We supply tools to garages and engine rebuilders, and our customers ask for an engine stand: a wheeled stand that holds a car engine out of the vehicle and lets one mechanic turn it over to work on any side.
We have no such stand in our range and want to make our own.

1. It holds a 680 kg engine (the trade's 1,500 lb class) with its centre of mass 200 mm ahead of the block's rear face, and a longer 300 kg engine with its centre 400 mm ahead. It must not tip or take a lasting bend, whichever way up the engine is.
2. It bolts to the four bell-housing holes with the customer's M10, M12, 3/8 or 7/16 inch bolts. Patterns are 300 to 350 mm wide, with 150 to 200 mm between the upper and lower bolts. Crank flanges stand up to 10 mm proud of the block.
3. The engine turns a full circle about an axis 700 to 900 mm above the floor. It locks in at least four positions, upright and upside down among them. A balanced 200 kg engine, centre 200 mm ahead of the block's face, needs no more than 150 N from each hand.
4. It rolls, loaded, on a hard and level workshop floor. It is no wider than 750 mm, to pass our customers' doors, and no longer than 1,100 mm.
5. Empty, one person can put it away in 600 mm of floor length.
6. It weighs no more than 40 kg, for the parcel carrier.
7. It lives indoors among oil, coolant and damp.
8. We plan 3,000 a year, at a making cost of no more than 150 euros each.

Our works cuts, forms, machines, welds and paints steel. Foundries, forges, moulders, platers, heat treaters and hardware dealers are within reach.

The designer's answer:

**What the engine does to the stand**

The heavy engine weighs 680 kg, or 6,670 N. I put its centre 220 mm from the block's face, to keep a tenth in hand, which gives 6,670 × 0.22 = 1,470 N m at the engine bolts. The long 300 kg engine gives 2,943 × 0.4 = 1,180 N m, so the heavy one governs.

The mechanic needs the space behind the engine, so the engine hangs in front of an upright post, on a head that turns. The post, the joint at its foot and the base all carry that overhang.

**A base that is long in use and short in the corner**

A fixed frame with two side legs is stiff, but it can't shrink to 600 mm. Two folding legs need two hinges and two sets of pins. I choose one central leg that folds up against the post, with a wide rear beam under the post and a shorter beam across the leg's front end.

A single caster in front would be cheaper still. It would carry 6,670 × 393 / 820 = 3.2 kN, or 326 kg, far beyond a 180 kg caster. Two casters carry 163 kg each, and about 5 kg more from the stand itself. This also sets the length: 393 mm is the distance from rear axle to engine centre, and a wheelbase much under 765 mm would overload the pair. I set the caster stems 845 mm ahead of the rear axle; with the wheels trailing back 25 mm, that leaves 820 mm.

The rear beam is 660 mm long with wheels 600 mm apart. At the engine's centre the support reaches about 235 mm to each side, even with the casters swung inward.

Both beams are 50.8 mm square tube with a 3 mm wall, which keeps the mass down. The leg is the same size outside with a 5.6 mm wall. The floor pushes its front end up, so the hinge bolt alone would let it fold under load. A second pin, 110 mm ahead of the bolt, holds it down. With the casters trailing forward, the leg's heel bears on the hinge's floor 9 mm ahead of the bolt, and that pin takes 3,013 × 655 / 101 = 19.5 kN. On two 5.6 mm walls and a 12 mm pin this is 145 MPa of bearing; 3 mm walls would see 270 MPa.

The leg lies in a channel welded from 7.94 mm plates. A 12.7 mm plate, the stub, closes the channel's rear part to a box under the post and its gusset. The leg's tail is mitred at 36 degrees so that it can swing down over the channel's floor, which stops it at 93 degrees. The pin then goes into a second pair of holes and props the mitred heel.

Folded, the stand needs a third wheel. A 60 mm caster under the channel hangs 7 mm off the floor in use. I estimate 4 to 6 mm of sag and play at the rating, so it should stay clear and can be a light one.

**Post and turning head**

The post sees 6,670 × 0.373 = 2.5 kN m. A 50.8 mm square tube with a 3 mm wall would reach about 300 MPa, too near the 355 MPa yield of S355. I take 41.3 × 82.6 × 5.6 mm tube with its deep side fore and aft: about 106 MPa in bending above the gusset.

Bearings or a worm drive would turn the engine more easily, but the 150 euro limit rules them out. The spindle, a 57.15 mm tube with a 5 mm wall, turns in a greased steel sleeve with 1.5 mm of play. At the sleeve's mouth it sees 6,670 × 0.304 / 9.83 cm³ = 206 MPa.

The sleeve is 146 mm long. Bearing forces at its two ends add up to 35 kN at the rating; with friction of 0.1 on a 28.6 mm radius, turning takes 100 N m. A sleeve only as long as the post is deep would need about 167 N m. The sleeve points up 2 degrees. Its play gives back 0.6 degrees, and the bending of the post and base most of the rest.

Six holes round the spindle take a drop-in pin every 60 degrees, so upright and inverted are both there. If the engine's centre lies 30 mm off the axis, the pin sees 200 N m, or 3.5 kN at each side of the spindle: 31 MPa in shear. A friction clamp would be stepless, but it could creep under a standing load.

The handle is a tube through the spindle's tail, which also keeps the head from coming out forward. With the lock pin lifted, one grip pushed off and the handle drawn, the head slides out and can be bolted to the engine on the hoist.

**Reaching the bell-housing holes**

Four arms clamp in slots in a 15.9 mm plate, each with an M14 bolt. With the engine upright, bolt rows 150 mm apart put 1,470 / 0.15 / 2 = 4.9 kN on each tip; on its side, bolts 300 mm apart put half that. In between, the worst tip takes √(4.9² + 2.45²) = 5.5 kN. At 102 mm from the clamp that is 560 N m. A 25.4 mm square tube, weakened by its bolt hole, would see about 660 MPa. Turned into a 25.4 × 38.1 mm tube, deep toward the engine, it sees about 310 MPa. The engine's weight, 1.67 kN on each tip, also bends the arm sideways with 170 N m, which adds about 70 MPa. Together that is 380 MPa, past the yield of S355, and 570 MPa at 1.5 times the rating. So the arms are of S700MC tube, which costs more but yields only at 700 MPa. The stand-offs are welded on at the tips, where the bending is small.

Stand-offs 25 mm long, cut from thick pipe with a 13.9 mm bore, space the block off the arms. The clamp bolts' heads and washers take 11.3 mm of that, so 13.7 mm is left for the crank flange.

**Making it at 3,000 a year**

Dies pay only where a piece repeats. The frame is therefore mostly sawn and drilled stock: tube for beams, leg, post and arms, rolled angle where the beams bolt on. The channel plates, stub and gusset are laser cut, and the channel's floor is tapped after welding. The four wheel cheeks are stamped. Spindle, sleeve and handle are turned tube; the plate is sawn from flat bar and milled.

The rear wheels are cast iron, 70 mm, with drafted rims and turned treads, and run on zinc-plated bushes. The two lock pins are cold headed from 23MnB4 and hardened, with a 9 mm taper that draws holes into line. The grips are moulded soft plastic. Casters, fasteners, rings, the clip and a printed film label are bought. Welded frames get 80 µm of powder, and small steel parts get zinc.

Frame bolts would crush 3 mm tube, so welded spacers carry their squeeze.

**Putting it together**

All welding and coating comes first. The upright (angle, channel, post, gusset and sleeve) is bolted to the rear beam, and then the rear wheels and middle caster go on. The front beam gets its casters and is bolted to the leg, and the leg is hung in the channel with its bolt, pin and clip. The arms are clamped to the plate. The head slides into the greased sleeve from the front; handle, grips and lock pin follow. The label is stuck on the post last.

**Check against the brief**

1. Load: to be tested. By the sums the stand doesn't tip and no section yields through at 680 kg and 220 mm. At 400 mm the limit is 375 kg. I claim no overload: the leg's heel and pin holes already bed in at the rating. A load held over hands and feet needs a reserve, so a sample must hold 1.5 times the rating. If the bedding grows from one loading to the next, the leg needs a thicker heel and bushed pin holes. By the sums the arms then see 570 of their 700 MPa. The arm clamps hold only with a block tying the four tips together.
2. Mounting: met. The arms reach 396 mm across, and at 350 mm across the rows can stand up to 231 mm apart. The bores pass M12, and 13.7 mm is free for the flange.
3. Turning: the axis is at 787 mm, within the 700 to 900, and the head turns a full circle with six locks, met. Hand force for the 200 kg engine works out at 28 N m / 0.344 m = 81 N a hand against 150 N, to be tested. At the full rating it is about 290 N, which is hard work. The lock pin stays in by its weight and friction, and with it out only hands and friction hold an unbalanced engine. At 30 mm off the axis its 200 N m beats the 100 N m of friction, so the label on the post, a film too thin to draw, reads: "Keep the hoist on, but slack. Hold the handle, lift the lock pin and turn the engine slowly to the next lock, one way and then the other. If it pulls the handle round by itself, turn it back, put the pin in, take the weight on the hoist and shift the arms. Repeat until the engine stays put all the way. After taking off heavy parts, put the hoist back on and try again." A taut hoist would hide the pull, and an engine with its centre straight above or below the axis stands still until it is turned. Trying it 60 degrees each way shows at least sin 60° = 87% of the full pull.
4. Size: met, 668 mm wide of the 750 allowed and at most 993 mm long of the 1,100. Rolling at the full rating: missed. Each front caster carries 168 kg of its 180 with the load centred. If the engine hangs 30 mm to one side and both casters swing to the other, the front pair carries 326 kg, stand included, and one caster up to (326 × 0.211 + 680 × 0.03) / 0.372 = 240 kg on a level floor. There is no brake, and a kerb strike can dent the rear angle's ends, so that angle must be made thick enough to take one. The front casters must carry at least 240 kg each and have foot brakes. A type whose stem suits the beam has to be found; it may stand taller, which the rear and middle wheels must then match.
5. Storage: met, about 455 mm against 600. The head must be upright with its arms slid out, or off. A hand steadies the leg until it is pinned. On unfolding, the pin holes sit about 3 mm apart, so the pin's taper has to be worked in or the hinge lifted.
6. Mass: met as drawn, 34.4 kg against 40. The stronger casters, the thicker rear angle and the packing share the 5.6 kg to spare and must still be weighed.
7. Environment: to be tested; powder, zinc and grease serve it. The grips' TPE has no grade yet, and some grades swell in oil, so one must be picked for oil and coolant and soaked in both, along with coated samples. The sleeve has no seal, so it needs regreasing.
8. Cost: not costed. The plain sleeve, the single leg and the sawn stock serve it.

**What comes next**

The model that follows doesn't have the stronger casters or the thicker rear angle yet. The first three steps hold up its release:

1. Load a sample to 1.5 times the rating.
2. Follow the label with an off-centre engine.
3. Pick the casters, fit the wheels to their height, thicken the rear angle and roll the stand fully loaded.
4. Cost the stand with those casters before any dies are ordered.

design.py (build123d, millimetres) builds the pieces and their assembly, and ends with product, the parts list, where each made piece names the folder of its shop programs. Its other words: bodies: what moves as one, the first standing still; joins: how the copies of a body hold; joints: a tree, each at 0 in the pose drawn; after: joints that move first; holds_by: the pair that keeps a setting, or hand, or load; flexible: thin and springy; stops: copies that meet at the end of a range; rolls: how it runs on the floor; order: each copy with the way it comes from, and how far; show: about six seconds of the product at work; comes_out: pulls right out; along: threaded on before the wire is fixed; bends: pressed aside as the other moves; in_place: wound, tied or threaded where it sits; carries: the load of its use; yearly: how many are made in a year; spec: the ratings, loads, sizes and flows of such a product; turn: leaves its place by turning.

FILE: design.py
"""Engine stand for 680 kg, with a turning head and a folding leg. The engine hangs on the +y side."""
from math import cos, radians, sin, sqrt, tan

from build123d import *


RATING = 6670  # N
OVERHANG = 300  # centre of mass of the rated load ahead of the sleeve; a longer engine must be lighter in proportion

# Tube sections: width, height, wall, corner radius
TUBE, BEAM_WALL, LEG_WALL = 50.8, 3, 5.6  # the leg's wall
BEAM_TUBE = (TUBE, TUBE, BEAM_WALL, 5)
LEG_TUBE = (TUBE, TUBE, LEG_WALL, 7)
HINGE_GAP = TUBE + 1.5  # the width of floor and stub; leaves the leg play after welding and coating
POST_W, POST_D = 41.275, 82.55
POST_TUBE = (POST_W, POST_D, 5.6, 6.5)
ARM_W, ARM_D = 25.4, 38.1
ARM_TUBE = (ARM_W, ARM_D, 3.175, 3.5)
THROUGH = 200  # a hole this long passes any section

CHEEK_T, ANGLE_T, HINGE_T, PLATE_T = 4.76, 6.35, 7.94, 15.875

# Fasteners (ISO 4017, 4032, 7040, 7089): across flats, head height, nut height; insert's collar; washer
HEXAGON = {8: (13, 5.3, 6.8), 10: (16, 6.4, 8.4), 12: (18, 7.5, 10.8), 14: (21, 8.8, 12.8)}
THIN_NUT_H = 5  # ISO 4035 M10
COLLAR = {10: (15, 12.8, 3), 12: (16.9, 14.4, 3.6)}
WASHER_T = 2.5
WASHER = {12: (13, 24), 14: (15, 28)}
M10_HOLE, M12_HOLE, M14_HOLE = 10.5, 13, 14.5

# Base
CASTER_H = 95
BEAM_Z, DECK_Z = CASTER_H + TUBE / 2, CASTER_H + TUBE + ANGLE_T
LEG_Z = DECK_Z - TUBE / 2
REAR_L, FRONT_L, FRONT_Y = 660, 434, 845
ROOT_ROOM = 3.175  # the beam stands off the angle's upright flange, clear of a root fillet up to R8
ANGLE_OUT = TUBE / 2 + ROOT_ROOM + ANGLE_T  # beam's middle to the outside of an angle that lies on it
ANGLE = ANGLE_OUT + TUBE / 2  # rolled angle; its root fillet is left undrawn
FOOT_L, FOOT_BOLT_X = 242, 77
SADDLE_L, SADDLE_BOLT_X = 154, 52
SPACER_D, SPACER_WALL, SPACER_L, SPACER_HOLE = 19.05, 3, TUBE - BEAM_WALL, 19.5  # takes a frame bolt's squeeze

# Wheels and casters
WHEEL_D, TREAD_W, CROWN, RIM_T, RIM_EDGE, WEB_T = 70, 28, 0.6, 3.6, 1, 6.5
HUB_D, HUB_L, WHEEL_BORE, WHEEL_DRAFT, WHEEL_FILLET = 23, 33, 14.5, 4, 3
WEB_HOLE, WEB_HOLE_R, WEB_HOLES = 10, 21, 4  # count
AXLE_Z = WHEEL_D / 2
AXLE_DROP = CASTER_H - AXLE_Z
WHEEL_X, FORK_GAP = 300, 34
AXLE_BUSH_D, AXLE_BUSH_WALL = 14.287, 1.8  # the wheel runs on it
AXLE_BUSH_L = FORK_GAP - 0.5  # slips between the coated cheeks, which the bolt then springs onto it
CHEEK_KNEE, CHEEK_POINT, CHEEK_TIP_R, CHEEK_CORNER = 30, 25, 7, 3
CHEEK_OUTLINE = [(0, -CHEEK_POINT, CHEEK_TIP_R), *[(side * TUBE / 2, y, CHEEK_CORNER) for side, y in (
    (1, CHEEK_KNEE), (1, AXLE_DROP), (-1, AXLE_DROP), (-1, CHEEK_KNEE))]]  # x, y from the axle, corner radius
CASTER_X, MID_CASTER_Y, TRAIL = 186, 321, 25
RACE_D, RACE_H, FORK_W, FORK_T = 53, 9, 46, 2.5
STEM_D, STEM_L, MID_STEM_D, MID_STEM_L = 12, 25, 10, 12  # threaded; the middle one ends within the hinge's tapped floor
MID_WHEEL_D = 60  # the middle caster stays off the floor while the loaded frame sags, and carries only the folded stand
SMALL = MID_WHEEL_D / WHEEL_D
CASTER_TURNS = (8, 14, 12)

PIN_D, PIN_L, PIN_HOLE, PIN_HEAD_D, PIN_HEAD_H = 12, 86, 12.5, 16, 10
PIN_TIP_D, PIN_TAPER = 7, 9  # draws the holes into line
RING_D, RING_WIRE, RING_HOLE, RING_AT = 30, 1.6, 4.5, 13  # the ring's middle lies that far from the pin's axis
CLIP_WIRE, CLIP_HOLE, CLIP_AT = 3, 3.5, 73

# Hinge
STUB_END, HINGE_END = 166, 347
HINGE_L = HINGE_END - ANGLE_OUT
HINGE_W = HINGE_GAP + 2 * HINGE_T
HINGE_H, HINGE_CORNER = TUBE + 2, 5
FLOOR_Z = DECK_Z - TUBE - HINGE_T  # underside of the hinge's floor
PIVOT_Y, PIVOT_RISE = 206, 4  # the pivot stands above the leg's axis
PIVOT_Z = LEG_Z + PIVOT_RISE
PIVOT_BOLT_L, PIVOT_THREAD_L = 95, 30
LEG_PIN_Y = 316
LEG_MITRE = 36  # lets the tail swing over the hinge's floor, and forms the heel
LEG_L = FRONT_Y - ANGLE_OUT - PIVOT_Y  # from the pivot
FOLD = 93  # the tail meets the hinge's floor
LEG_TOP = TUBE / 2 - PIVOT_RISE
LEG_TAIL = (TUBE / 2 + PIVOT_RISE + LEG_TOP * cos(radians(FOLD))) / sin(radians(FOLD))  # its top edge, behind the pivot
HEEL = LEG_TAIL * cos(radians(LEG_MITRE)) - LEG_TOP * sin(radians(LEG_MITRE))  # pivot to the mitred face
STOW_AHEAD, STOW_PLAY = 30, 0.5
STOW_Y = PIVOT_Y + STOW_AHEAD
STOW_Z = PIVOT_Z - (HEEL + STOW_PLAY + PIN_D / 2 + STOW_AHEAD * cos(radians(FOLD + LEG_MITRE))) / sin(radians(FOLD + LEG_MITRE))

# Post and head
POST_Y, AXIS_Z = 20, 787
NOSE_UP = 2
GUSSET, GUSSET_SNIP, GUSSET_TOE = 88, 42, 3
GUSSET_T = 12.7  # spreads its thrust toward the post's side walls
SLEEVE_D, SLEEVE_WALL, SLEEVE_L = 69.85, 5.6, 146  # its bare bore is greased before the spindle goes in
SLEEVE_Y = POST_Y + SLEEVE_L / 2  # front end
SLEEVE_MOUTH = 4  # chamfer that clears the spindle's 4 mm fillet weld
EDGE = 0.5
COPE_D = 70  # hole saw
COPE_Z = AXIS_Z - DECK_Z + (COPE_D - SLEEVE_D) / 2
POST_L = round(COPE_Z - sqrt(COPE_D ** 2 - POST_W ** 2) / 2 - 1)
PLATE_W, PLATE_H, PLATE_TOP, PLATE_CORNER = 248, 146.05, 58, 2  # 5 3/4 inch flat bar
PLATE_Y = SLEEVE_Y + 0.5 + PLATE_T  # front face
SPINDLE_D, SPINDLE_WALL, SPINDLE_L, SPINDLE_MOUTH = 57.15, 5, 186, 2.5  # wall behind the chamfered mouth
SPINDLE_Y = PLATE_Y - SPINDLE_WALL  # sunk in the plate's bore for a second weld
PLATE_BORE = SPINDLE_D + 0.35
INDEX_HOLES, INDEX_Y = 6, 0
PIN_SLOT_Y, PIN_SLOT_L = INDEX_Y + 1.5, 5  # the sleeve's pin slots take the head's end play
SLOT_W, SLOT_L = 15, 60
SLOTS = [(36, 37, 0), (-36, 37, 180), (46, -33, -30), (-46, -33, 210)]  # inner end, direction
ARM_ANGLES = [6, 182, -36, 206]
ARM_SWINGS = [(-69, 238), (-247, 56), (-206, 81), (-63, 216)]  # until it meets its neighbour
ARM_REACH, ARM_END, ARM_TAIL = 102, 20, 30  # the tail bears on the plate either side of the slot
STANDOFF_D, STANDOFF_WALL, STANDOFF_L = 21.3, 3.7, 25  # 1/2 inch schedule 80 pipe, passes M12 and 7/16 inch engine bolts with washers
GRIP_L, GRIP_D, GRIP_BELLY, GRIP_BORE, GRIP_CAP, GRIP_VENT = 100, 23, 26, 18, 3, 4  # soft, Shore A 60; stretched over the handle, and pushed off at its mouth to free the head
HANDLE_D, HANDLE_WALL, HANDLE_L, HANDLE_HOLE, HANDLE_LEAD = 19.05, 3, 438, 20, 1
GROOVE_W, GROOVE_D, GROOVE_AT, BEAD_W, BEAD_R = 3, 18, 4.5, 2.8, 3  # a shallow bead in the grip snaps into the handle
HANDLE_Y = POST_Y - SLEEVE_L / 2 - GRIP_D / 2 - 0.5
HANDLE_SHIFT = 10  # it slides freely between its grips
GRIP_AT = HANDLE_L / 2 + GRIP_CAP - GRIP_L
GRIP_BAND = (10, 86)  # the dimpled swell, from the mouth
DIMPLE_R, DIMPLE_DEPTH, DIMPLE_PITCH, DIMPLE_RINGS, DIMPLE_ROWS = 2.4, 0.5, 4.4, 17, 12


def box_section(w, h, wall, r):
    RectangleRounded(w, h, r)
    RectangleRounded(w - 2 * wall, h - 2 * wall, r - wall, mode=Mode.SUBTRACT)


def ring_section(d, wall):
    Circle(d / 2)
    Circle(d / 2 - wall, mode=Mode.SUBTRACT)


def cross_hole(d, at, axis, length=THROUGH):
    """A hole of that length with its middle at `at`."""
    with Locations(Plane(at, z_dir=axis)):
        Cylinder(d / 2, length, mode=Mode.SUBTRACT)


def plain_tube(d, wall, length):
    with BuildPart() as tube:
        with BuildSketch():
            ring_section(d, wall)
        extrude(amount=length)
    return tube.part


def cross_beam(length, bolt_x):
    with BuildPart() as beam:
        with BuildSketch(Plane.YZ):
            box_section(*BEAM_TUBE)
        extrude(amount=length / 2, both=True)
        for x in (-bolt_x, bolt_x):
            cross_hole(M12_HOLE, (x, 0, 0), (0, 0, 1))
            cross_hole(SPACER_HOLE, (x, 0, -TUBE / 2), (0, 0, 1), TUBE / 2)
    return beam.part


def make_rear_beam():
    with BuildPart() as beam:
        add(cross_beam(REAR_L, FOOT_BOLT_X))
        cross_hole(M12_HOLE, (0, -TUBE / 2, 0), (0, 1, 0), TUBE / 2)
    return beam.part


def make_front_beam():
    with BuildPart() as beam:
        add(cross_beam(FRONT_L, SADDLE_BOLT_X))
        for x in (-CASTER_X, CASTER_X):
            cross_hole(M12_HOLE, (x, 0, -TUBE / 2), (0, 0, 1), TUBE / 2)
    return beam.part


def make_beam_spacer():
    return plain_tube(SPACER_D, SPACER_WALL, SPACER_L)


def make_axle_bush():
    return plain_tube(AXLE_BUSH_D, AXLE_BUSH_WALL, AXLE_BUSH_L)


def make_wheel_cheek():
    """Origin on the axle; the edge at +y is welded under the rear beam."""
    with BuildPart() as cheek:
        with BuildSketch() as outline:
            Polygon(*[(x, y) for x, y, _ in CHEEK_OUTLINE], align=None)
            for x, y, r in CHEEK_OUTLINE:
                fillet(outline.vertices().sort_by_distance((x, y))[0], r)
            Circle(M10_HOLE / 2, mode=Mode.SUBTRACT)
        extrude(amount=CHEEK_T)
    return cheek.part


def wheel_blank(hub_l=HUB_L):
    """Cast with its parting in the middle of the web; the crowned tread is turned."""
    slope, edge_r, hub_r = tan(radians(WHEEL_DRAFT)), WHEEL_D / 2 - CROWN, HUB_D / 2
    half = [(edge_r, TREAD_W / 2), (edge_r - RIM_T, TREAD_W / 2), (edge_r - RIM_T - slope * (TREAD_W - WEB_T) / 2, WEB_T / 2),
            (hub_r + slope * (HUB_L - WEB_T) / 2, WEB_T / 2), (hub_r - slope * (hub_l - HUB_L) / 2, hub_l / 2), (0, hub_l / 2)]
    with BuildPart() as blank:
        with BuildSketch(Plane.XZ) as section:
            with BuildLine():
                sides = Polyline(*half, *[(r, -z) for r, z in reversed(half)])
                ThreePointArc(sides @ 1, (WHEEL_D / 2, 0), sides @ 0)
            make_face()
            fillet(section.vertices().filter_by(lambda v: abs(v.Y) < WEB_T), WHEEL_FILLET)
            fillet(section.vertices().filter_by(lambda v: v.X > WHEEL_D / 4 and abs(v.Y) > TREAD_W / 2 - RIM_EDGE), RIM_EDGE)
        revolve(axis=Axis.Z)
    return blank.part


def make_wheel():
    with BuildPart() as wheel:
        add(wheel_blank())
        Hole(WHEEL_BORE / 2)
        with PolarLocations(WEB_HOLE_R, WEB_HOLES):
            Hole(WEB_HOLE / 2)
    return wheel.part


def rolled_angle(length, bolt_x):
    """Origin on the heel; the flange along y lies on the beam."""
    with BuildPart() as angle:
        with BuildSketch(Plane.YZ):
            Rectangle(ANGLE, ANGLE_T, align=Align.MIN)
            Rectangle(ANGLE_T, ANGLE, align=Align.MIN)
        extrude(amount=length / 2, both=True)
        with Locations((-bolt_x, ANGLE_OUT), (bolt_x, ANGLE_OUT)):
            Hole(M12_HOLE / 2)
    return angle.part


def make_foot_angle():
    return rolled_angle(FOOT_L, FOOT_BOLT_X)


def make_saddle():
    return rolled_angle(SADDLE_L, SADDLE_BOLT_X)


def make_stub():
    """The plate that closes the hinge's channel to a box under post and gusset."""
    with BuildPart() as stub:
        with BuildSketch():
            Rectangle(HINGE_GAP, STUB_END - ANGLE_OUT, align=(Align.CENTER, Align.MIN))
        extrude(amount=GUSSET_T)  # thickness
    return stub.part


def make_hinge_side():
    """Origin at the rear top corner; x runs forward."""
    with BuildPart() as side:
        with BuildSketch() as outline:
            Rectangle(HINGE_L, HINGE_H, align=(Align.MIN, Align.MAX))
            fillet(outline.vertices().group_by(Axis.X)[-1], HINGE_CORNER)
            with Locations(*[(y - ANGLE_OUT, z - DECK_Z) for y, z in ((PIVOT_Y, PIVOT_Z), (STOW_Y, STOW_Z), (LEG_PIN_Y, PIVOT_Z))]):
                Circle(PIN_HOLE / 2, mode=Mode.SUBTRACT)
        extrude(amount=HINGE_T)
    return side.part


def make_hinge_floor():
    with BuildPart() as floor:
        with BuildSketch():
            Rectangle(HINGE_GAP, HINGE_L, align=(Align.CENTER, Align.MIN))
            with Locations((0, MID_CASTER_Y - ANGLE_OUT)):
                Circle(MID_STEM_D / 2, mode=Mode.SUBTRACT)
        extrude(amount=HINGE_T)
    return floor.part


def make_leg():
    """Origin on the tube's axis, under the pivot."""
    with BuildPart() as leg:
        with BuildSketch(Plane.ZX.offset(LEG_L)):
            box_section(*LEG_TUBE)
        extrude(amount=-LEG_L - TUBE)
        split(bisect_by=Plane((0, -LEG_TAIL, TUBE / 2), z_dir=(0, cos(radians(LEG_MITRE)), sin(radians(LEG_MITRE)))))
        for y in (PIVOT_Y, LEG_PIN_Y):
            cross_hole(PIN_HOLE, (0, y - PIVOT_Y, PIVOT_RISE), (1, 0, 0))
    return leg.part


def make_post():
    with BuildPart() as post:
        with BuildSketch():
            box_section(*POST_TUBE)
        extrude(amount=COPE_Z)
        split(bisect_by=Plane.XY.offset(POST_L).rotated((NOSE_UP, 0, 0)), keep=Keep.BOTTOM)
        cross_hole(COPE_D, (0, 0, COPE_Z), FORWARD)
    return post.part


def make_gusset():
    with BuildPart() as gusset:
        with BuildSketch():
            Polygon((GUSSET_SNIP, 0), (GUSSET, 0), (GUSSET, GUSSET_TOE), (GUSSET_TOE, GUSSET), (0, GUSSET), (0, GUSSET_SNIP), align=None)
        extrude(amount=GUSSET_T)
    return gusset.part


def make_sleeve():
    """z runs from the front end to the rear."""
    with BuildPart() as sleeve:
        with BuildSketch():
            ring_section(SLEEVE_D, SLEEVE_WALL)
        extrude(amount=SLEEVE_L)
        chamfer(sleeve.faces().sort_by(Axis.Z)[0].inner_wires()[0].edges(), SLEEVE_MOUTH)
        with BuildSketch(Plane.ZX):
            with Locations((SLEEVE_Y - PIN_SLOT_Y, 0)):
                SlotCenterToCenter(PIN_SLOT_L, PIN_HOLE)
        extrude(amount=SLEEVE_D, both=True, mode=Mode.SUBTRACT)
    return sleeve.part


def make_spindle():
    """z runs from the front end to the tail."""
    with BuildPart() as spindle:
        with BuildSketch():
            ring_section(SPINDLE_D, SPINDLE_WALL)
        extrude(amount=SPINDLE_L)
        chamfer(spindle.faces().sort_by(Axis.Z)[-1].inner_wires()[0].edges(), SPINDLE_MOUTH)
        chamfer(spindle.faces().sort_by(Axis.Z)[-1].outer_wire().edges(), EDGE)
        cross_hole(HANDLE_HOLE, (0, 0, SPINDLE_Y - HANDLE_Y), (1, 0, 0))
        for k in range(INDEX_HOLES // 2):
            cross_hole(PIN_HOLE, (0, 0, SPINDLE_Y - INDEX_Y), Vector(0, 1, 0).rotate(Axis.Z, k * 360 / INDEX_HOLES))
    return spindle.part


def along(x, y, angle, distance):
    return x + distance * cos(radians(angle)), y + distance * sin(radians(angle))


def make_mounting_plate():
    with BuildPart() as plate:
        with BuildSketch():
            with Locations((0, PLATE_TOP - PLATE_H / 2)):
                RectangleRounded(PLATE_W, PLATE_H, PLATE_CORNER)
            Circle(PLATE_BORE / 2, mode=Mode.SUBTRACT)
            for x, y, angle in SLOTS:
                with Locations(along(x, y, angle, SLOT_L / 2)):
                    SlotCenterToCenter(SLOT_L, SLOT_W, rotation=angle, mode=Mode.SUBTRACT)
        extrude(amount=PLATE_T)
    return plate.part


def make_arm():
    """Origin on the tube's axis, at the clamp bolt."""
    with BuildPart() as arm:
        with BuildSketch(Plane.YZ.offset(-ARM_TAIL)):
            box_section(*ARM_TUBE)
        extrude(amount=ARM_TAIL + ARM_REACH + ARM_END)
        with Locations((0, 0), (ARM_REACH, 0)):
            Hole(M14_HOLE / 2)
    return arm.part


def make_standoff():
    return plain_tube(STANDOFF_D, STANDOFF_WALL, STANDOFF_L)


def make_handle():
    with BuildPart() as handle:
        with BuildSketch():
            ring_section(HANDLE_D, HANDLE_WALL)
        extrude(amount=HANDLE_L / 2, both=True)
        chamfer(handle.edges().filter_by(GeomType.CIRCLE).group_by(SortBy.RADIUS)[-1], HANDLE_LEAD)
        with BuildSketch(Plane.XZ):
            with Locations(*[(GROOVE_D / 2, side * (HANDLE_L / 2 - GROOVE_AT)) for side in (-1, 1)]):
                Rectangle(HANDLE_WALL, GROOVE_W, align=(Align.MIN, Align.CENTER))
        revolve(axis=Axis.Z, mode=Mode.SUBTRACT)
    return handle.part


def make_grip():
    """z runs from the mouth to the vented cap."""
    start, end = GRIP_BAND
    bead_z = GRIP_L - GRIP_CAP - GROOVE_AT
    with BuildPart() as grip:
        with BuildSketch(Plane.XZ) as section:
            with BuildLine():
                swell = ThreePointArc((GRIP_D / 2, start), (GRIP_BELLY / 2, (start + end) / 2), (GRIP_D / 2, end))
                bead = RadiusArc((GRIP_BORE / 2, bead_z + BEAD_W / 2), (GRIP_BORE / 2, bead_z - BEAD_W / 2), -BEAD_R)
                Polyline(swell @ 1, (GRIP_D / 2, GRIP_L), (GRIP_VENT / 2, GRIP_L), (GRIP_VENT / 2, GRIP_L - GRIP_CAP), (GRIP_BORE / 2, GRIP_L - GRIP_CAP), bead @ 0)
                Polyline(bead @ 1, (GRIP_BORE / 2, 0), (GRIP_D / 2, 0), swell @ 0)
            make_face()
            fillet(section.vertices().sort_by_distance((GRIP_D / 2, GRIP_L))[0], 2)
        revolve(axis=Axis.Z)
        rings = [swell @ (0.5 + (k - (DIMPLE_RINGS - 1) / 2) * DIMPLE_PITCH / swell.length) for k in range(DIMPLE_RINGS)]
        with Locations(*[Rot(0, 0, (k + 0.5) * 360 / DIMPLE_ROWS) for k in range(DIMPLE_ROWS)]):
            with Locations(*[(p.X + DIMPLE_R - DIMPLE_DEPTH, 0, p.Y) for p in rings]):
                Sphere(DIMPLE_R, mode=Mode.SUBTRACT)
    return grip.part


def make_lock_pin():
    """Origin under the head; the shank points to -z."""
    with BuildPart() as pin:
        with BuildSketch(Plane.XZ) as section:
            Polygon((0, -PIN_L), (PIN_TIP_D / 2, -PIN_L), (PIN_D / 2, PIN_TAPER - PIN_L), (PIN_D / 2, 0),
                    (PIN_HEAD_D / 2, 0), (PIN_HEAD_D / 2, PIN_HEAD_H), (0, PIN_HEAD_H), align=None)
            fillet(section.vertices().group_by(Axis.X)[-1], 1)
            fillet(section.vertices().sort_by_distance((PIN_D / 2, 0))[0], 0.25)
        revolve(axis=Axis.Z)
        cross_hole(CLIP_HOLE, (0, 0, -CLIP_AT), (0, 1, 0))
        cross_hole(RING_HOLE, (0, 0, PIN_HEAD_H / 2), (0, 1, 0))
    return pin.part


def make_pull_ring():
    """In the pin's coordinates, lying flat through its head."""
    with BuildPart() as ring:
        with Locations((RING_AT, 0, PIN_HEAD_H / 2)):
            Torus((RING_D - RING_WIRE) / 2, RING_WIRE / 2)
    return ring.part


def make_r_clip():
    """The straight leg passes through the pin along y; the wavy leg presses on it."""
    with BuildPart() as clip:
        with BuildLine() as path:
            FilletPolyline((0, -15), (0, 36), (15, 36), (15, 22), (2, 9), (9.5, 0), (2, -9), (9, -17), radius=4)
        with BuildSketch(Plane.XZ.offset(15)):
            Circle(CLIP_WIRE / 2)
        sweep(path=path.line)
    return clip.part

def hexagon(d, height):
    flats = HEXAGON[d][0]
    with BuildPart() as blank:
        Cylinder(flats / sqrt(3) + 0.1, height, align=(Align.CENTER, Align.CENTER, Align.MIN))
        chamfer(blank.edges().filter_by(GeomType.CIRCLE), flats / sqrt(3) + 0.1 - flats / 2 + 0.1)
        with BuildSketch():
            RegularPolygon(flats / 2, 6, major_radius=False)
        extrude(amount=height, mode=Mode.INTERSECT)
    return blank.part


def make_bolt(d, length):
    with BuildPart() as bolt:
        Cylinder(d / 2, length, align=(Align.CENTER, Align.CENTER, Align.MAX))
        chamfer(bolt.edges().sort_by(Axis.Z)[0], 0.6)
        add(hexagon(d, HEXAGON[d][1]))
    return bolt.part


def make_nut(d, height=None):
    with BuildPart() as nut:
        add(hexagon(d, height or HEXAGON[d][2]))
        Hole(d / 2)
    return nut.part


def make_lock_nut(d):
    """Nylon-insert nut."""
    base, top, height = COLLAR[d]
    with BuildPart() as nut:
        add(hexagon(d, HEXAGON[d][2]))
        with Locations((0, 0, HEXAGON[d][2])):
            Cone(base / 2, top / 2, height, align=(Align.CENTER, Align.CENTER, Align.MIN))
        Hole(d / 2)
    return nut.part


def make_washer(d):
    bore, outside = WASHER[d]
    return plain_tube(outside, (outside - bore) / 2, WASHER_T)

def make_caster_stem(d, length, size=1):
    """The caster's fixed part: threaded stem and upper race cup. Origin on the mounting face."""
    cup, seat = size * (RACE_D / 2 - 1.5), size * RACE_D / 3
    with BuildPart() as stem:
        with BuildSketch(Plane.XZ) as section:
            Polygon((0, -size * RACE_H), (cup, -size * RACE_H), (cup, -2), (seat, -2), (seat, 0), (d / 2, 0), (d / 2, length), (0, length), align=None)
            fillet(section.vertices().sort_by_distance((cup, -2))[0], 5)
        revolve(axis=Axis.Z)
    return stem.part


def make_caster_fork():
    """The caster's swivelling part with its axle; the wheel trails toward -y."""
    with BuildPart() as fork:
        with BuildSketch(Plane.YZ):
            with BuildLine():
                tip = CenterArc((-TRAIL, -AXLE_DROP), 10, 170, 150)
                Polyline(tip @ 1, (FORK_W / 2, -26), (FORK_W / 2, -RACE_H - 4), (-TRAIL, -RACE_H - 4), tip @ 0)
            make_face()
        extrude(amount=FORK_W / 2, both=True)
        with BuildSketch(Plane.XY.offset(-RACE_H)):
            with Locations((0, -FORK_W / 2)):
                SlotOverall(2 * FORK_W, FORK_W, rotation=90)
        extrude(amount=-CASTER_H, mode=Mode.INTERSECT)
        with BuildSketch(Plane.XY.offset(-RACE_H - 9)):
            with Locations((0, -FORK_W / 2)):
                SlotOverall(2 * (FORK_W - FORK_T), FORK_W - 2 * FORK_T, rotation=90)
        extrude(amount=-CASTER_H, mode=Mode.SUBTRACT)
        with BuildSketch(Plane.XZ):
            with Locations((0, -RACE_H)):
                Rectangle(RACE_D / 2 - 3, 6, align=(Align.MIN, Align.MAX))
            with Locations((RACE_D / 2 - 3, -RACE_H - 3)):
                Circle(3)
        revolve(axis=Axis.Z)
        with Locations(Pos(0, -TRAIL, -AXLE_DROP) * Rot(0, -90, 0)):
            Cylinder(AXLE_BUSH_D / 2, FORK_W)
            with Locations(*[(0, 0, side * (FORK_GAP + FORK_W) / 4) for side in (-1, 1)]):
                Cylinder(9, (FORK_W - FORK_GAP) / 2)
            add(Pos(0, 0, FORK_W / 2) * make_bolt(8, FORK_W + 10))
            add(Pos(0, 0, -FORK_W / 2) * Rot(180, 0, 0) * hexagon(8, HEXAGON[8][2]))
    return fork.part


FLIP, TO_X = Rot(180, 0, 0), Rot(0, 90, 0)
NOSE = Pos(0, POST_Y, AXIS_Z) * Rot(NOSE_UP, 0, 0) * Pos(0, -POST_Y, 0)  # y runs along the sleeve's axis
FORWARD, HEAD_UP = NOSE.y_axis.direction, NOSE.z_axis.direction
HEAD = NOSE * Pos(0, PLATE_Y, 0) * Rot(90, 0, 0)  # the plate's front face, z toward the rear
ARMS = [HEAD * Pos(*along(*slot, SLOT_L)) * Rot(0, 0, angle) for slot, angle in zip(SLOTS, ARM_ANGLES)]
SWIVELS = [Pos(*at) * Rot(0, 0, turn) for at, turn in zip(
    ((-CASTER_X, FRONT_Y, CASTER_H), (CASTER_X, FRONT_Y, CASTER_H), (0, MID_CASTER_Y, FLOOR_Z - THIN_NUT_H)), CASTER_TURNS)]
CASTER_AXLES = [swivel * Pos(0, -size * TRAIL, -size * AXLE_DROP) * TO_X for swivel, size in zip(SWIVELS, (1, 1, SMALL))]
AXLES = [Pos(x, 0, AXLE_Z) * Rot(90, 0, 0) * TO_X for x in (-WHEEL_X, WHEEL_X)]
FRAME_BOLTS = [Pos(x, y) for x, y in ((-FOOT_BOLT_X, 0), (FOOT_BOLT_X, 0), (-SADDLE_BOLT_X, FRONT_Y), (SADDLE_BOLT_X, FRONT_Y))]
HANDLE = NOSE * Pos(HANDLE_SHIFT, HANDLE_Y, 0) * TO_X
PIVOT = Pos(0, PIVOT_Y, PIVOT_Z) * TO_X
HEAD_PIN = NOSE * Pos(0, INDEX_Y, SLEEVE_D / 2) * Rot(0, 0, 90)
LEG_PIN = Pos(HINGE_W / 2, LEG_PIN_Y, PIVOT_Z) * TO_X
UPRIGHT = Rot(90, 90, 0)  # stands a flat piece in the plane x = 0

if __name__ == "__main__":
    cheek, wheel, axle_bush, spacer, hinge_side = make_wheel_cheek(), make_wheel(), make_axle_bush(), make_beam_spacer(), make_hinge_side()
    arm, standoff, grip, pin, ring = make_arm(), make_standoff(), make_grip(), make_lock_pin(), make_pull_ring()
    stem, fork = make_caster_stem(STEM_D, STEM_L), make_caster_fork()
    axle_bolt, frame_bolt, arm_bolt = make_bolt(10, 60), make_bolt(12, 75), make_bolt(14, 80)
    lock10, lock12, nut12, nut14, washer12, washer14 = make_lock_nut(10), make_lock_nut(12), make_nut(12), make_nut(14), make_washer(12), make_washer(14)
    assembly = Compound(children=[
        Pos(0, 0, BEAM_Z) * make_rear_beam(),  # Rear beam-1
        *[at * Pos(0, 0, CASTER_H) * spacer for at in FRAME_BOLTS],  # Beam spacer
        *[axle * Pos(0, 0, z) * cheek for axle in AXLES for z in (-FORK_GAP / 2 - CHEEK_T, FORK_GAP / 2)],  # Wheel cheek
        *[axle * wheel for axle in AXLES],  # Rear wheel
        *[axle * Pos(0, 0, -AXLE_BUSH_L / 2) * axle_bush for axle in AXLES],  # Axle bush
        *[axle * FLIP * Pos(0, 0, FORK_GAP / 2 + CHEEK_T) * axle_bolt for axle in AXLES],  # Axle bolt
        *[axle * Pos(0, 0, FORK_GAP / 2 + CHEEK_T) * lock10 for axle in AXLES],  # Axle nut
        Pos(0, ANGLE_OUT, DECK_Z) * FLIP * make_foot_angle(),  # Foot angle-1
        Pos(0, ANGLE_OUT, DECK_Z - GUSSET_T) * make_stub(),  # Stub-1
        Pos(0, ANGLE_OUT, FLOOR_Z) * make_hinge_floor(),  # Hinge floor-1
        *[Pos(x, ANGLE_OUT, DECK_Z) * UPRIGHT * hinge_side for x in (-HINGE_W / 2, HINGE_GAP / 2)],  # Hinge side
        Pos(0, POST_Y, DECK_Z) * make_post(),  # Post-1
        Pos(-GUSSET_T / 2, POST_Y + POST_D / 2, DECK_Z) * UPRIGHT * make_gusset(),  # Gusset-1
        NOSE * Pos(0, SLEEVE_Y, 0) * Rot(90, 0, 0) * make_sleeve(),  # Sleeve-1
        Pos(0, PIVOT_Y, LEG_Z) * make_leg(),  # Leg-1
        Pos(0, FRONT_Y - ANGLE_OUT, DECK_Z) * Rot(0, 180, 0) * make_saddle(),  # Saddle-1
        Pos(0, FRONT_Y, BEAM_Z) * make_front_beam(),  # Front beam-1
        *[at * Pos(0, 0, DECK_Z + WASHER_T) * frame_bolt for at in FRAME_BOLTS],  # Frame bolt
        *[at * Pos(0, 0, DECK_Z) * washer12 for at in FRAME_BOLTS],  # Frame washer
        *[at * Pos(0, 0, CASTER_H) * FLIP * nut12 for at in FRAME_BOLTS],  # Frame nut
        PIVOT * FLIP * Pos(0, 0, HINGE_W / 2) * make_bolt(12, PIVOT_BOLT_L),  # Pivot bolt-1
        PIVOT * Pos(0, 0, HINGE_W / 2) * nut12,  # Pivot nut-1
        *[swivel * stem for swivel in SWIVELS[:2]],  # Caster stem
        *[swivel * fork for swivel in SWIVELS[:2]],  # Caster fork
        *[axle * wheel for axle in CASTER_AXLES[:2]],  # Caster wheel
        *[swivel * Pos(0, 0, BEAM_WALL) * washer12 for swivel in SWIVELS[:2]],  # Caster washer
        *[swivel * Pos(0, 0, BEAM_WALL + WASHER_T) * lock12 for swivel in SWIVELS[:2]],  # Caster nut
        SWIVELS[2] * make_caster_stem(MID_STEM_D, MID_STEM_L, SMALL),  # Middle caster stem-1
        SWIVELS[2] * scale(fork, SMALL, about=(0, 0, 0)),  # Middle caster fork-1
        CASTER_AXLES[2] * scale(wheel, SMALL, about=(0, 0, 0)),  # Middle caster wheel-1
        SWIVELS[2] * make_nut(MID_STEM_D, THIN_NUT_H),  # Middle caster nut-1
        HEAD * make_mounting_plate(),  # Mounting plate-1
        HEAD * Pos(0, 0, PLATE_Y - SPINDLE_Y) * make_spindle(),  # Spindle-1
        *[at * Pos(0, 0, -ARM_D / 2) * arm for at in ARMS],  # Arm
        *[at * Pos(ARM_REACH, 0, -ARM_D - STANDOFF_L) * standoff for at in ARMS],  # Standoff
        *[at * FLIP * Pos(0, 0, ARM_D + WASHER_T) * arm_bolt for at in ARMS],  # Arm bolt
        *[at * Pos(0, 0, z) * washer14 for z in (-ARM_D - WASHER_T, PLATE_T) for at in ARMS],  # Arm washer
        *[at * Pos(0, 0, PLATE_T + WASHER_T) * nut14 for at in ARMS],  # Arm nut
        HANDLE * make_handle(),  # Handle-1
        *[HANDLE * side * Pos(0, 0, GRIP_AT) * grip for side in (Rot(), FLIP)],  # Grip
        *[at * pin for at in (HEAD_PIN, LEG_PIN)],  # Lock pin
        *[at * ring for at in (HEAD_PIN, LEG_PIN)],  # Pull ring
        LEG_PIN * Pos(0, 0, -CLIP_AT) * make_r_clip(),  # R clip-1
    ])

RED, BLACK, ZINC = "#dc1c2c paint", "#26282a paint", "zinc steel"
S235, S355, S700 = "mild steel S235", "structural steel S355", "structural steel S700MC"
MADE = {
    **dict.fromkeys(("Rear beam", "Front beam", "Beam spacer", "Wheel cheek", "Foot angle", "Saddle", "Stub", "Hinge side", "Hinge floor",
                     "Leg", "Post", "Gusset", "Sleeve"), (S355, RED)),
    **dict.fromkeys(("Mounting plate", "Spindle", "Handle"), (S355, BLACK)),
    "Arm": (S700, BLACK),  # S355 would yield at the rating
    "Axle bush": (S355, ZINC), "Standoff": (S235, BLACK),
    "Rear wheel": ("cast iron", BLACK), "Grip": ("TPE", "#303236 plastic"), "Lock pin": ("bolt steel 23MnB4", ZINC),
}
STANDARD = {
    "Axle bolt": "ISO4017 M10x60 8.8", "Axle nut": "ISO7040 M10",
    "Frame bolt": "ISO4017 M12x75 8.8", "Frame washer": "ISO7089 M12", "Frame nut": "ISO4032 M12",
    "Caster washer": "ISO7089 M12", "Caster nut": "ISO7040 M12", "Middle caster nut": "ISO4035 M10",
    "Arm bolt": "ISO4017 M14x80 8.8", "Arm washer": "ISO7089 M14", "Arm nut": "ISO4032 M14",
}
X, Y, Z = [1, 0, 0], [0, 1, 0], [0, 0, 1]
LEFT, BACK, DOWN = [-1, 0, 0], [0, -1, 0], [0, 0, -1]
FOUR, THREE, TWO = (1, 2, 3, 4), (1, 2, 3), (1, 2)
HANDLE_FREE = GRIP_AT - SPINDLE_D / 2
ENGINE = (NOSE * Pos(0, SLEEVE_Y + OVERHANG, 0)).position
PIN_OUT, CLIP_OUT, HANDLE_OUT = PIN_L + 6, 30, HANDLE_L / 2 + HANDLE_SHIFT + SLEEVE_D
GRIP_OUT = HANDLE_OUT - GRIP_AT + SLEEVE_D


def copies(name, numbers):
    return [f"{name}-{k}" for k in numbers]


def put(names, way=None, travel=100):
    return {"put": names, "from": way, "travel": travel} if way else {"put": names}


def caster(name, k):
    return [f"{name} {part}-{k}" for part in ("stem", "fork", "wheel")]


def bought_caster(name, sold_as, d, pitch, length):
    thread = {"male": True, "d": d, "pitch": pitch, "from": [0, 0, 0], "to": [0, 0, length]}
    return {f"{name} stem": {"bought": sold_as, "material": "steel DC01", "finish": ZINC, "threads": [thread]},
            f"{name} fork": {"bought": sold_as, "material": "steel DC01", "finish": ZINC},
            f"{name} wheel": {"bought": sold_as, "material": "cast iron", "finish": BLACK}}


def hinge(name, on, place, **more):
    return {"name": name, "type": "hinge", "on": on, "moves": name, "at": place.position, "axis": place.z_axis.direction, **more}


product = {
    "name": "Engine stand",
    "yearly": 3000,
    "pieces": {
        **{name: {"folder": name.lower().replace(" ", "_"), "material": material, "finish": finish} for name, (material, finish) in MADE.items()},
        **{name: {"bought": size, "finish": ZINC} for name, size in STANDARD.items()},
        **bought_caster("Caster", "swivel caster, 70 mm cast iron wheel, M12x25 stem, 180 kg rolling", STEM_D, 1.75, STEM_L),
        **bought_caster("Middle caster", f"swivel caster, {MID_WHEEL_D} mm cast iron wheel, M10x12 stem, 120 kg rolling", MID_STEM_D, 1.5, MID_STEM_L),
        "Pivot bolt": {"bought": "hexagon bolt with plain shank, DIN 931 M12x95 8.8", "material": "bolt steel 23MnB4", "finish": ZINC, "threads": [
            {"male": True, "d": 12, "pitch": 1.75, "from": [0, 0, PIVOT_THREAD_L - PIVOT_BOLT_L], "to": [0, 0, -PIVOT_BOLT_L]}]},
        "Pivot nut": {"bought": "all-metal lock nut, DIN 980 M12", "material": "bolt steel 23MnB4", "finish": ZINC, "threads": [  # run up to the side, not tightened
            {"male": False, "d": 12, "pitch": 1.75, "from": [0, 0, 0], "to": [0, 0, HEXAGON[12][2]]}]},
        "Pull ring": {"bought": "split ring 30 mm, 1.6 mm wire", "material": "spring steel", "finish": ZINC},
        "R clip": {"bought": "R-clip, 3 mm wire, for a 12 mm pin", "material": "spring steel", "finish": ZINC, "flexible": True},
    },
    "bodies": {
        "frame": ["Rear beam-1"],
        "head": ["Mounting plate-1", "Spindle-1"],
        "handle": ["Handle-1", "Grip-2"], "grip": ["Grip-1"],
        **{f"arm {k}": [*[f"{name}-{k}" for name in ("Arm", "Standoff", "Arm bolt", "Arm nut")], *copies("Arm washer", (k, k + 4))] for k in FOUR},
        "leg": ["Leg-1", "Saddle-1", "Front beam-1",
                *[f"{name}-{k}" for name in ("Beam spacer", "Frame bolt", "Frame washer", "Frame nut") for k in (3, 4)],
                *[f"Caster {part}-{k}" for part in ("stem", "washer", "nut") for k in TWO]],
        **{f"rear wheel {k}": [f"Rear wheel-{k}"] for k in TWO},
        **{f"swivel {k}": [name] for k, name in zip(THREE, [*copies("Caster fork", TWO), "Middle caster fork-1"])},
        **{f"caster wheel {k}": [name] for k, name in zip(THREE, [*copies("Caster wheel", TWO), "Middle caster wheel-1"])},
        "head pin": ["Lock pin-1", "Pull ring-1"], "leg pin": ["Lock pin-2", "Pull ring-2"], "clip": ["R clip-1"],
    },
    "joins": [  # MIG welds, ground flush under the frame nuts; their beads are left undrawn
        *[[f"Wheel cheek-{k}", "Rear beam-1", "weld"] for k in FOUR],
        *[[f"Beam spacer-{k}", "Rear beam-1" if k in TWO else "Front beam-1", "weld"] for k in FOUR],
        *[[f"Standoff-{k}", f"Arm-{k}", "weld"] for k in FOUR],
        *[[f"Hinge side-{k}", f"{name}-1", "weld"] for name in ("Hinge floor", "Stub", "Foot angle") for k in TWO],
        *[[f"{a}-1", f"{b}-1", "weld"] for a, b in (
            ("Stub", "Foot angle"), ("Hinge floor", "Foot angle"), ("Post", "Foot angle"), ("Post", "Stub"),
            ("Gusset", "Post"), ("Gusset", "Stub"), ("Sleeve", "Post"), ("Saddle", "Leg"), ("Spindle", "Mounting plate"))],
        ["Grip-2", "Handle-1", "snap"],
        *[[f"Pull ring-{k}", f"Lock pin-{k}", "linked"] for k in TWO],
    ],
    "joints": [
        {"name": "head pin", "type": "slide", "on": "frame", "moves": "head pin", "at": HEAD_PIN.position, "axis": HEAD_UP, "range": [0, PIN_OUT], "comes_out": True},
        # The head turns once its pin is lifted; with a grip off and the handle out it slides off, to be bolted to the engine
        {"name": "head", "type": "turn-slide", "on": "frame", "moves": "head", "at": HEAD.position, "axis": FORWARD, "comes_out": True,
         "range": {"slide": [0, SPINDLE_L], "turn": [0, 360]}, "holds_by": ["Lock pin-1", "Spindle-1"],
         "after": {"head pin": PIN_OUT, "grip": GRIP_OUT, "handle.slide": -HANDLE_OUT}},
        {"name": "handle", "type": "turn-slide", "on": "head", "moves": "handle", "at": HANDLE.position, "axis": X, "comes_out": True,
         "range": {"slide": [-HANDLE_OUT, HANDLE_FREE - HANDLE_SHIFT], "turn": [-180, 180]}, "after": {"grip": GRIP_OUT}, "holds_by": "hand"},
        {"name": "grip", "type": "slide", "on": "handle", "moves": "grip", "at": HANDLE.position, "axis": X, "range": [0, GRIP_OUT],
         "comes_out": True, "holds_by": ["Grip-1", "Handle-1"]},
        # An arm moves once its nut is slackened, and its bolt need not turn with it
        *[{"name": f"arm {k}", "type": "turn-slide", "on": "head", "moves": f"arm {k}", "at": at.position, "about": -FORWARD,
           "axis": -(HEAD * Rot(0, 0, slot[2])).x_axis.direction, "range": {"slide": [0, SLOT_L], "turn": swing},
           "holds_by": [f"Arm-{k}", "Mounting plate-1"]} for k, at, slot, swing in zip(FOUR, ARMS, SLOTS, ARM_SWINGS)],
        {"name": "leg pin", "type": "slide", "on": "frame", "moves": "leg pin", "at": LEG_PIN.position, "axis": X, "range": [0, PIN_OUT],
         "comes_out": True, "after": {"clip": CLIP_OUT}, "holds_by": ["R clip-1", "Lock pin-2"]},
        {"name": "clip", "type": "slide", "on": "frame", "moves": "clip", "at": (LEG_PIN * Pos(0, 0, -CLIP_AT)).position, "axis": Y,
         "range": [0, CLIP_OUT], "comes_out": True},
        hinge("leg", "frame", PIVOT, range=[0, FOLD], after={"clip": CLIP_OUT, "leg pin": PIN_OUT}, holds_by=["Lock pin-2", "Leg-1"]),
        *[hinge(f"rear wheel {k}", "frame", axle) for k, axle in zip(TWO, AXLES)],
        *[hinge(f"swivel {k}", on, swivel) for k, on, swivel in zip(THREE, ("leg", "leg", "frame"), SWIVELS)],
        *[hinge(f"caster wheel {k}", f"swivel {k}", axle) for k, axle in zip(THREE, CASTER_AXLES)],
    ],
    "stops": [{"joint": "leg", "at": at, "between": ["Leg-1", "Hinge floor-1"]} for at in (0, FOLD)],
    "bends": [["R clip-1", "Lock pin-2"]],
    "rolls": {"along": Y, "wheels": [[f"{name.lower()} {k}", f"{name}-{k}"] for name in ("Rear wheel", "Caster wheel") for k in TWO]},
    "order": [  # all weldments are welded and coated before the first bolt goes in
        put(["Rear beam-1"]), put(copies("Beam spacer", TWO), DOWN), put(copies("Wheel cheek", FOUR), DOWN),
        {"group": "upright", "steps": [put(["Foot angle-1"]), put(["Stub-1"], Y), put(["Hinge floor-1"], DOWN), put(["Post-1"], Z),
                                       put(["Hinge side-1"], LEFT), put(["Hinge side-2"], X), put(["Gusset-1"], [0, 1, 1]), put(["Sleeve-1"], Z)]},
        put(["@upright"], Z), put(copies("Frame washer", TWO), Z), put(copies("Frame bolt", TWO), Z), put(copies("Frame nut", TWO), DOWN, 20),
        *[step for k in TWO for step in ({"group": f"wheel {k}", "steps": [put([f"Rear wheel-{k}"]), put([f"Axle bush-{k}"], X)]}, put([f"@wheel {k}"], BACK))],
        put(copies("Axle bolt", TWO), LEFT), put(copies("Axle nut", TWO), X, 30),
        {"group": "middle", "steps": [put(caster("Middle caster", 1)), put(["Middle caster nut-1"], Z)]}, put(["@middle"], DOWN, 30),
        {"group": "front", "steps": [put(["Front beam-1"]), put(copies("Beam spacer", (3, 4)), DOWN), *[step for k, out in zip(TWO, (-TUBE, TUBE)) for step in (
            put(caster("Caster", k), DOWN, 30), *[{"put": [f"Caster {part}-{k}"], "path": [[0, 0, STEM_L], [out, 0, 0]]} for part in ("washer", "nut")])]]},
        {"group": "leg", "steps": [put(["Leg-1"]), put(["Saddle-1"], Y), put(["@front"], Y), put(copies("Frame washer", (3, 4)), Z),
                                   put(copies("Frame bolt", (3, 4)), Z), put(copies("Frame nut", (3, 4)), DOWN, 20)]},
        *[{"group": f"pin {k}", "steps": [put([f"Lock pin-{k}"]), {"put": [f"Pull ring-{k}"], "in_place": "opened"}]} for k in TWO],
        put(["@leg"], Z), put(["Pivot bolt-1"], LEFT), put(["Pivot nut-1"], X), put(["@pin 2"], X), put(["R clip-1"], Y, CLIP_OUT),
        *[{"group": f"arm {k}", "steps": [put([f"Arm-{k}"]), put([f"Standoff-{k}"], FORWARD)]} for k in FOUR],
        {"group": "head", "steps": [put(["Mounting plate-1"]), put(["Spindle-1"], -FORWARD), *[put([f"@arm {k}"], FORWARD) for k in FOUR],
                                    put(copies("Arm washer", FOUR), FORWARD), put(copies("Arm bolt", FOUR), FORWARD),
                                    put(copies("Arm washer", (5, 6, 7, 8)), -FORWARD), put(copies("Arm nut", FOUR), -FORWARD)]},
        put(["@head"], FORWARD, SPINDLE_L), put(["Handle-1"], X, HANDLE_L), put(["Grip-1"], X), put(["Grip-2"], LEFT), put(["@pin 1"], HEAD_UP),
    ],
    "show": [
        {"move": {"roll": 150, **{f"swivel {k}": -turn for k, turn in zip(TWO, CASTER_TURNS)}}, "seconds": 0.7},
        {"move": {f"arm {k}.slide": SLOT_L / 2 for k in FOUR}, "seconds": 0.6},
        {"move": {"head pin": PIN_OUT}, "seconds": 0.4},
        {"move": {"head.turn": 360}, "seconds": 2.2},
        {"move": {"head pin": 0, "clip": CLIP_OUT}, "seconds": 0.4},
        {"move": {"leg pin": PIN_OUT, **{f"arm {k}.slide": 0 for k in FOUR}}, "seconds": 0.5},
        {"move": {"leg": FOLD}, "seconds": 1.5},
    ],
    # The engine block ties the four stand-offs together, so no arm swings alone
    "carries": [{"on": copies("Standoff", FOUR), "newtons": RATING}],
    "spec": {"loads": [{"on": on, "newtons": RATING, "way": DOWN, "at": ENGINE} for on in (copies("Standoff", FOUR), "Mounting plate-1")],
             "size": [None, None, 860], "grams": 34400},
}
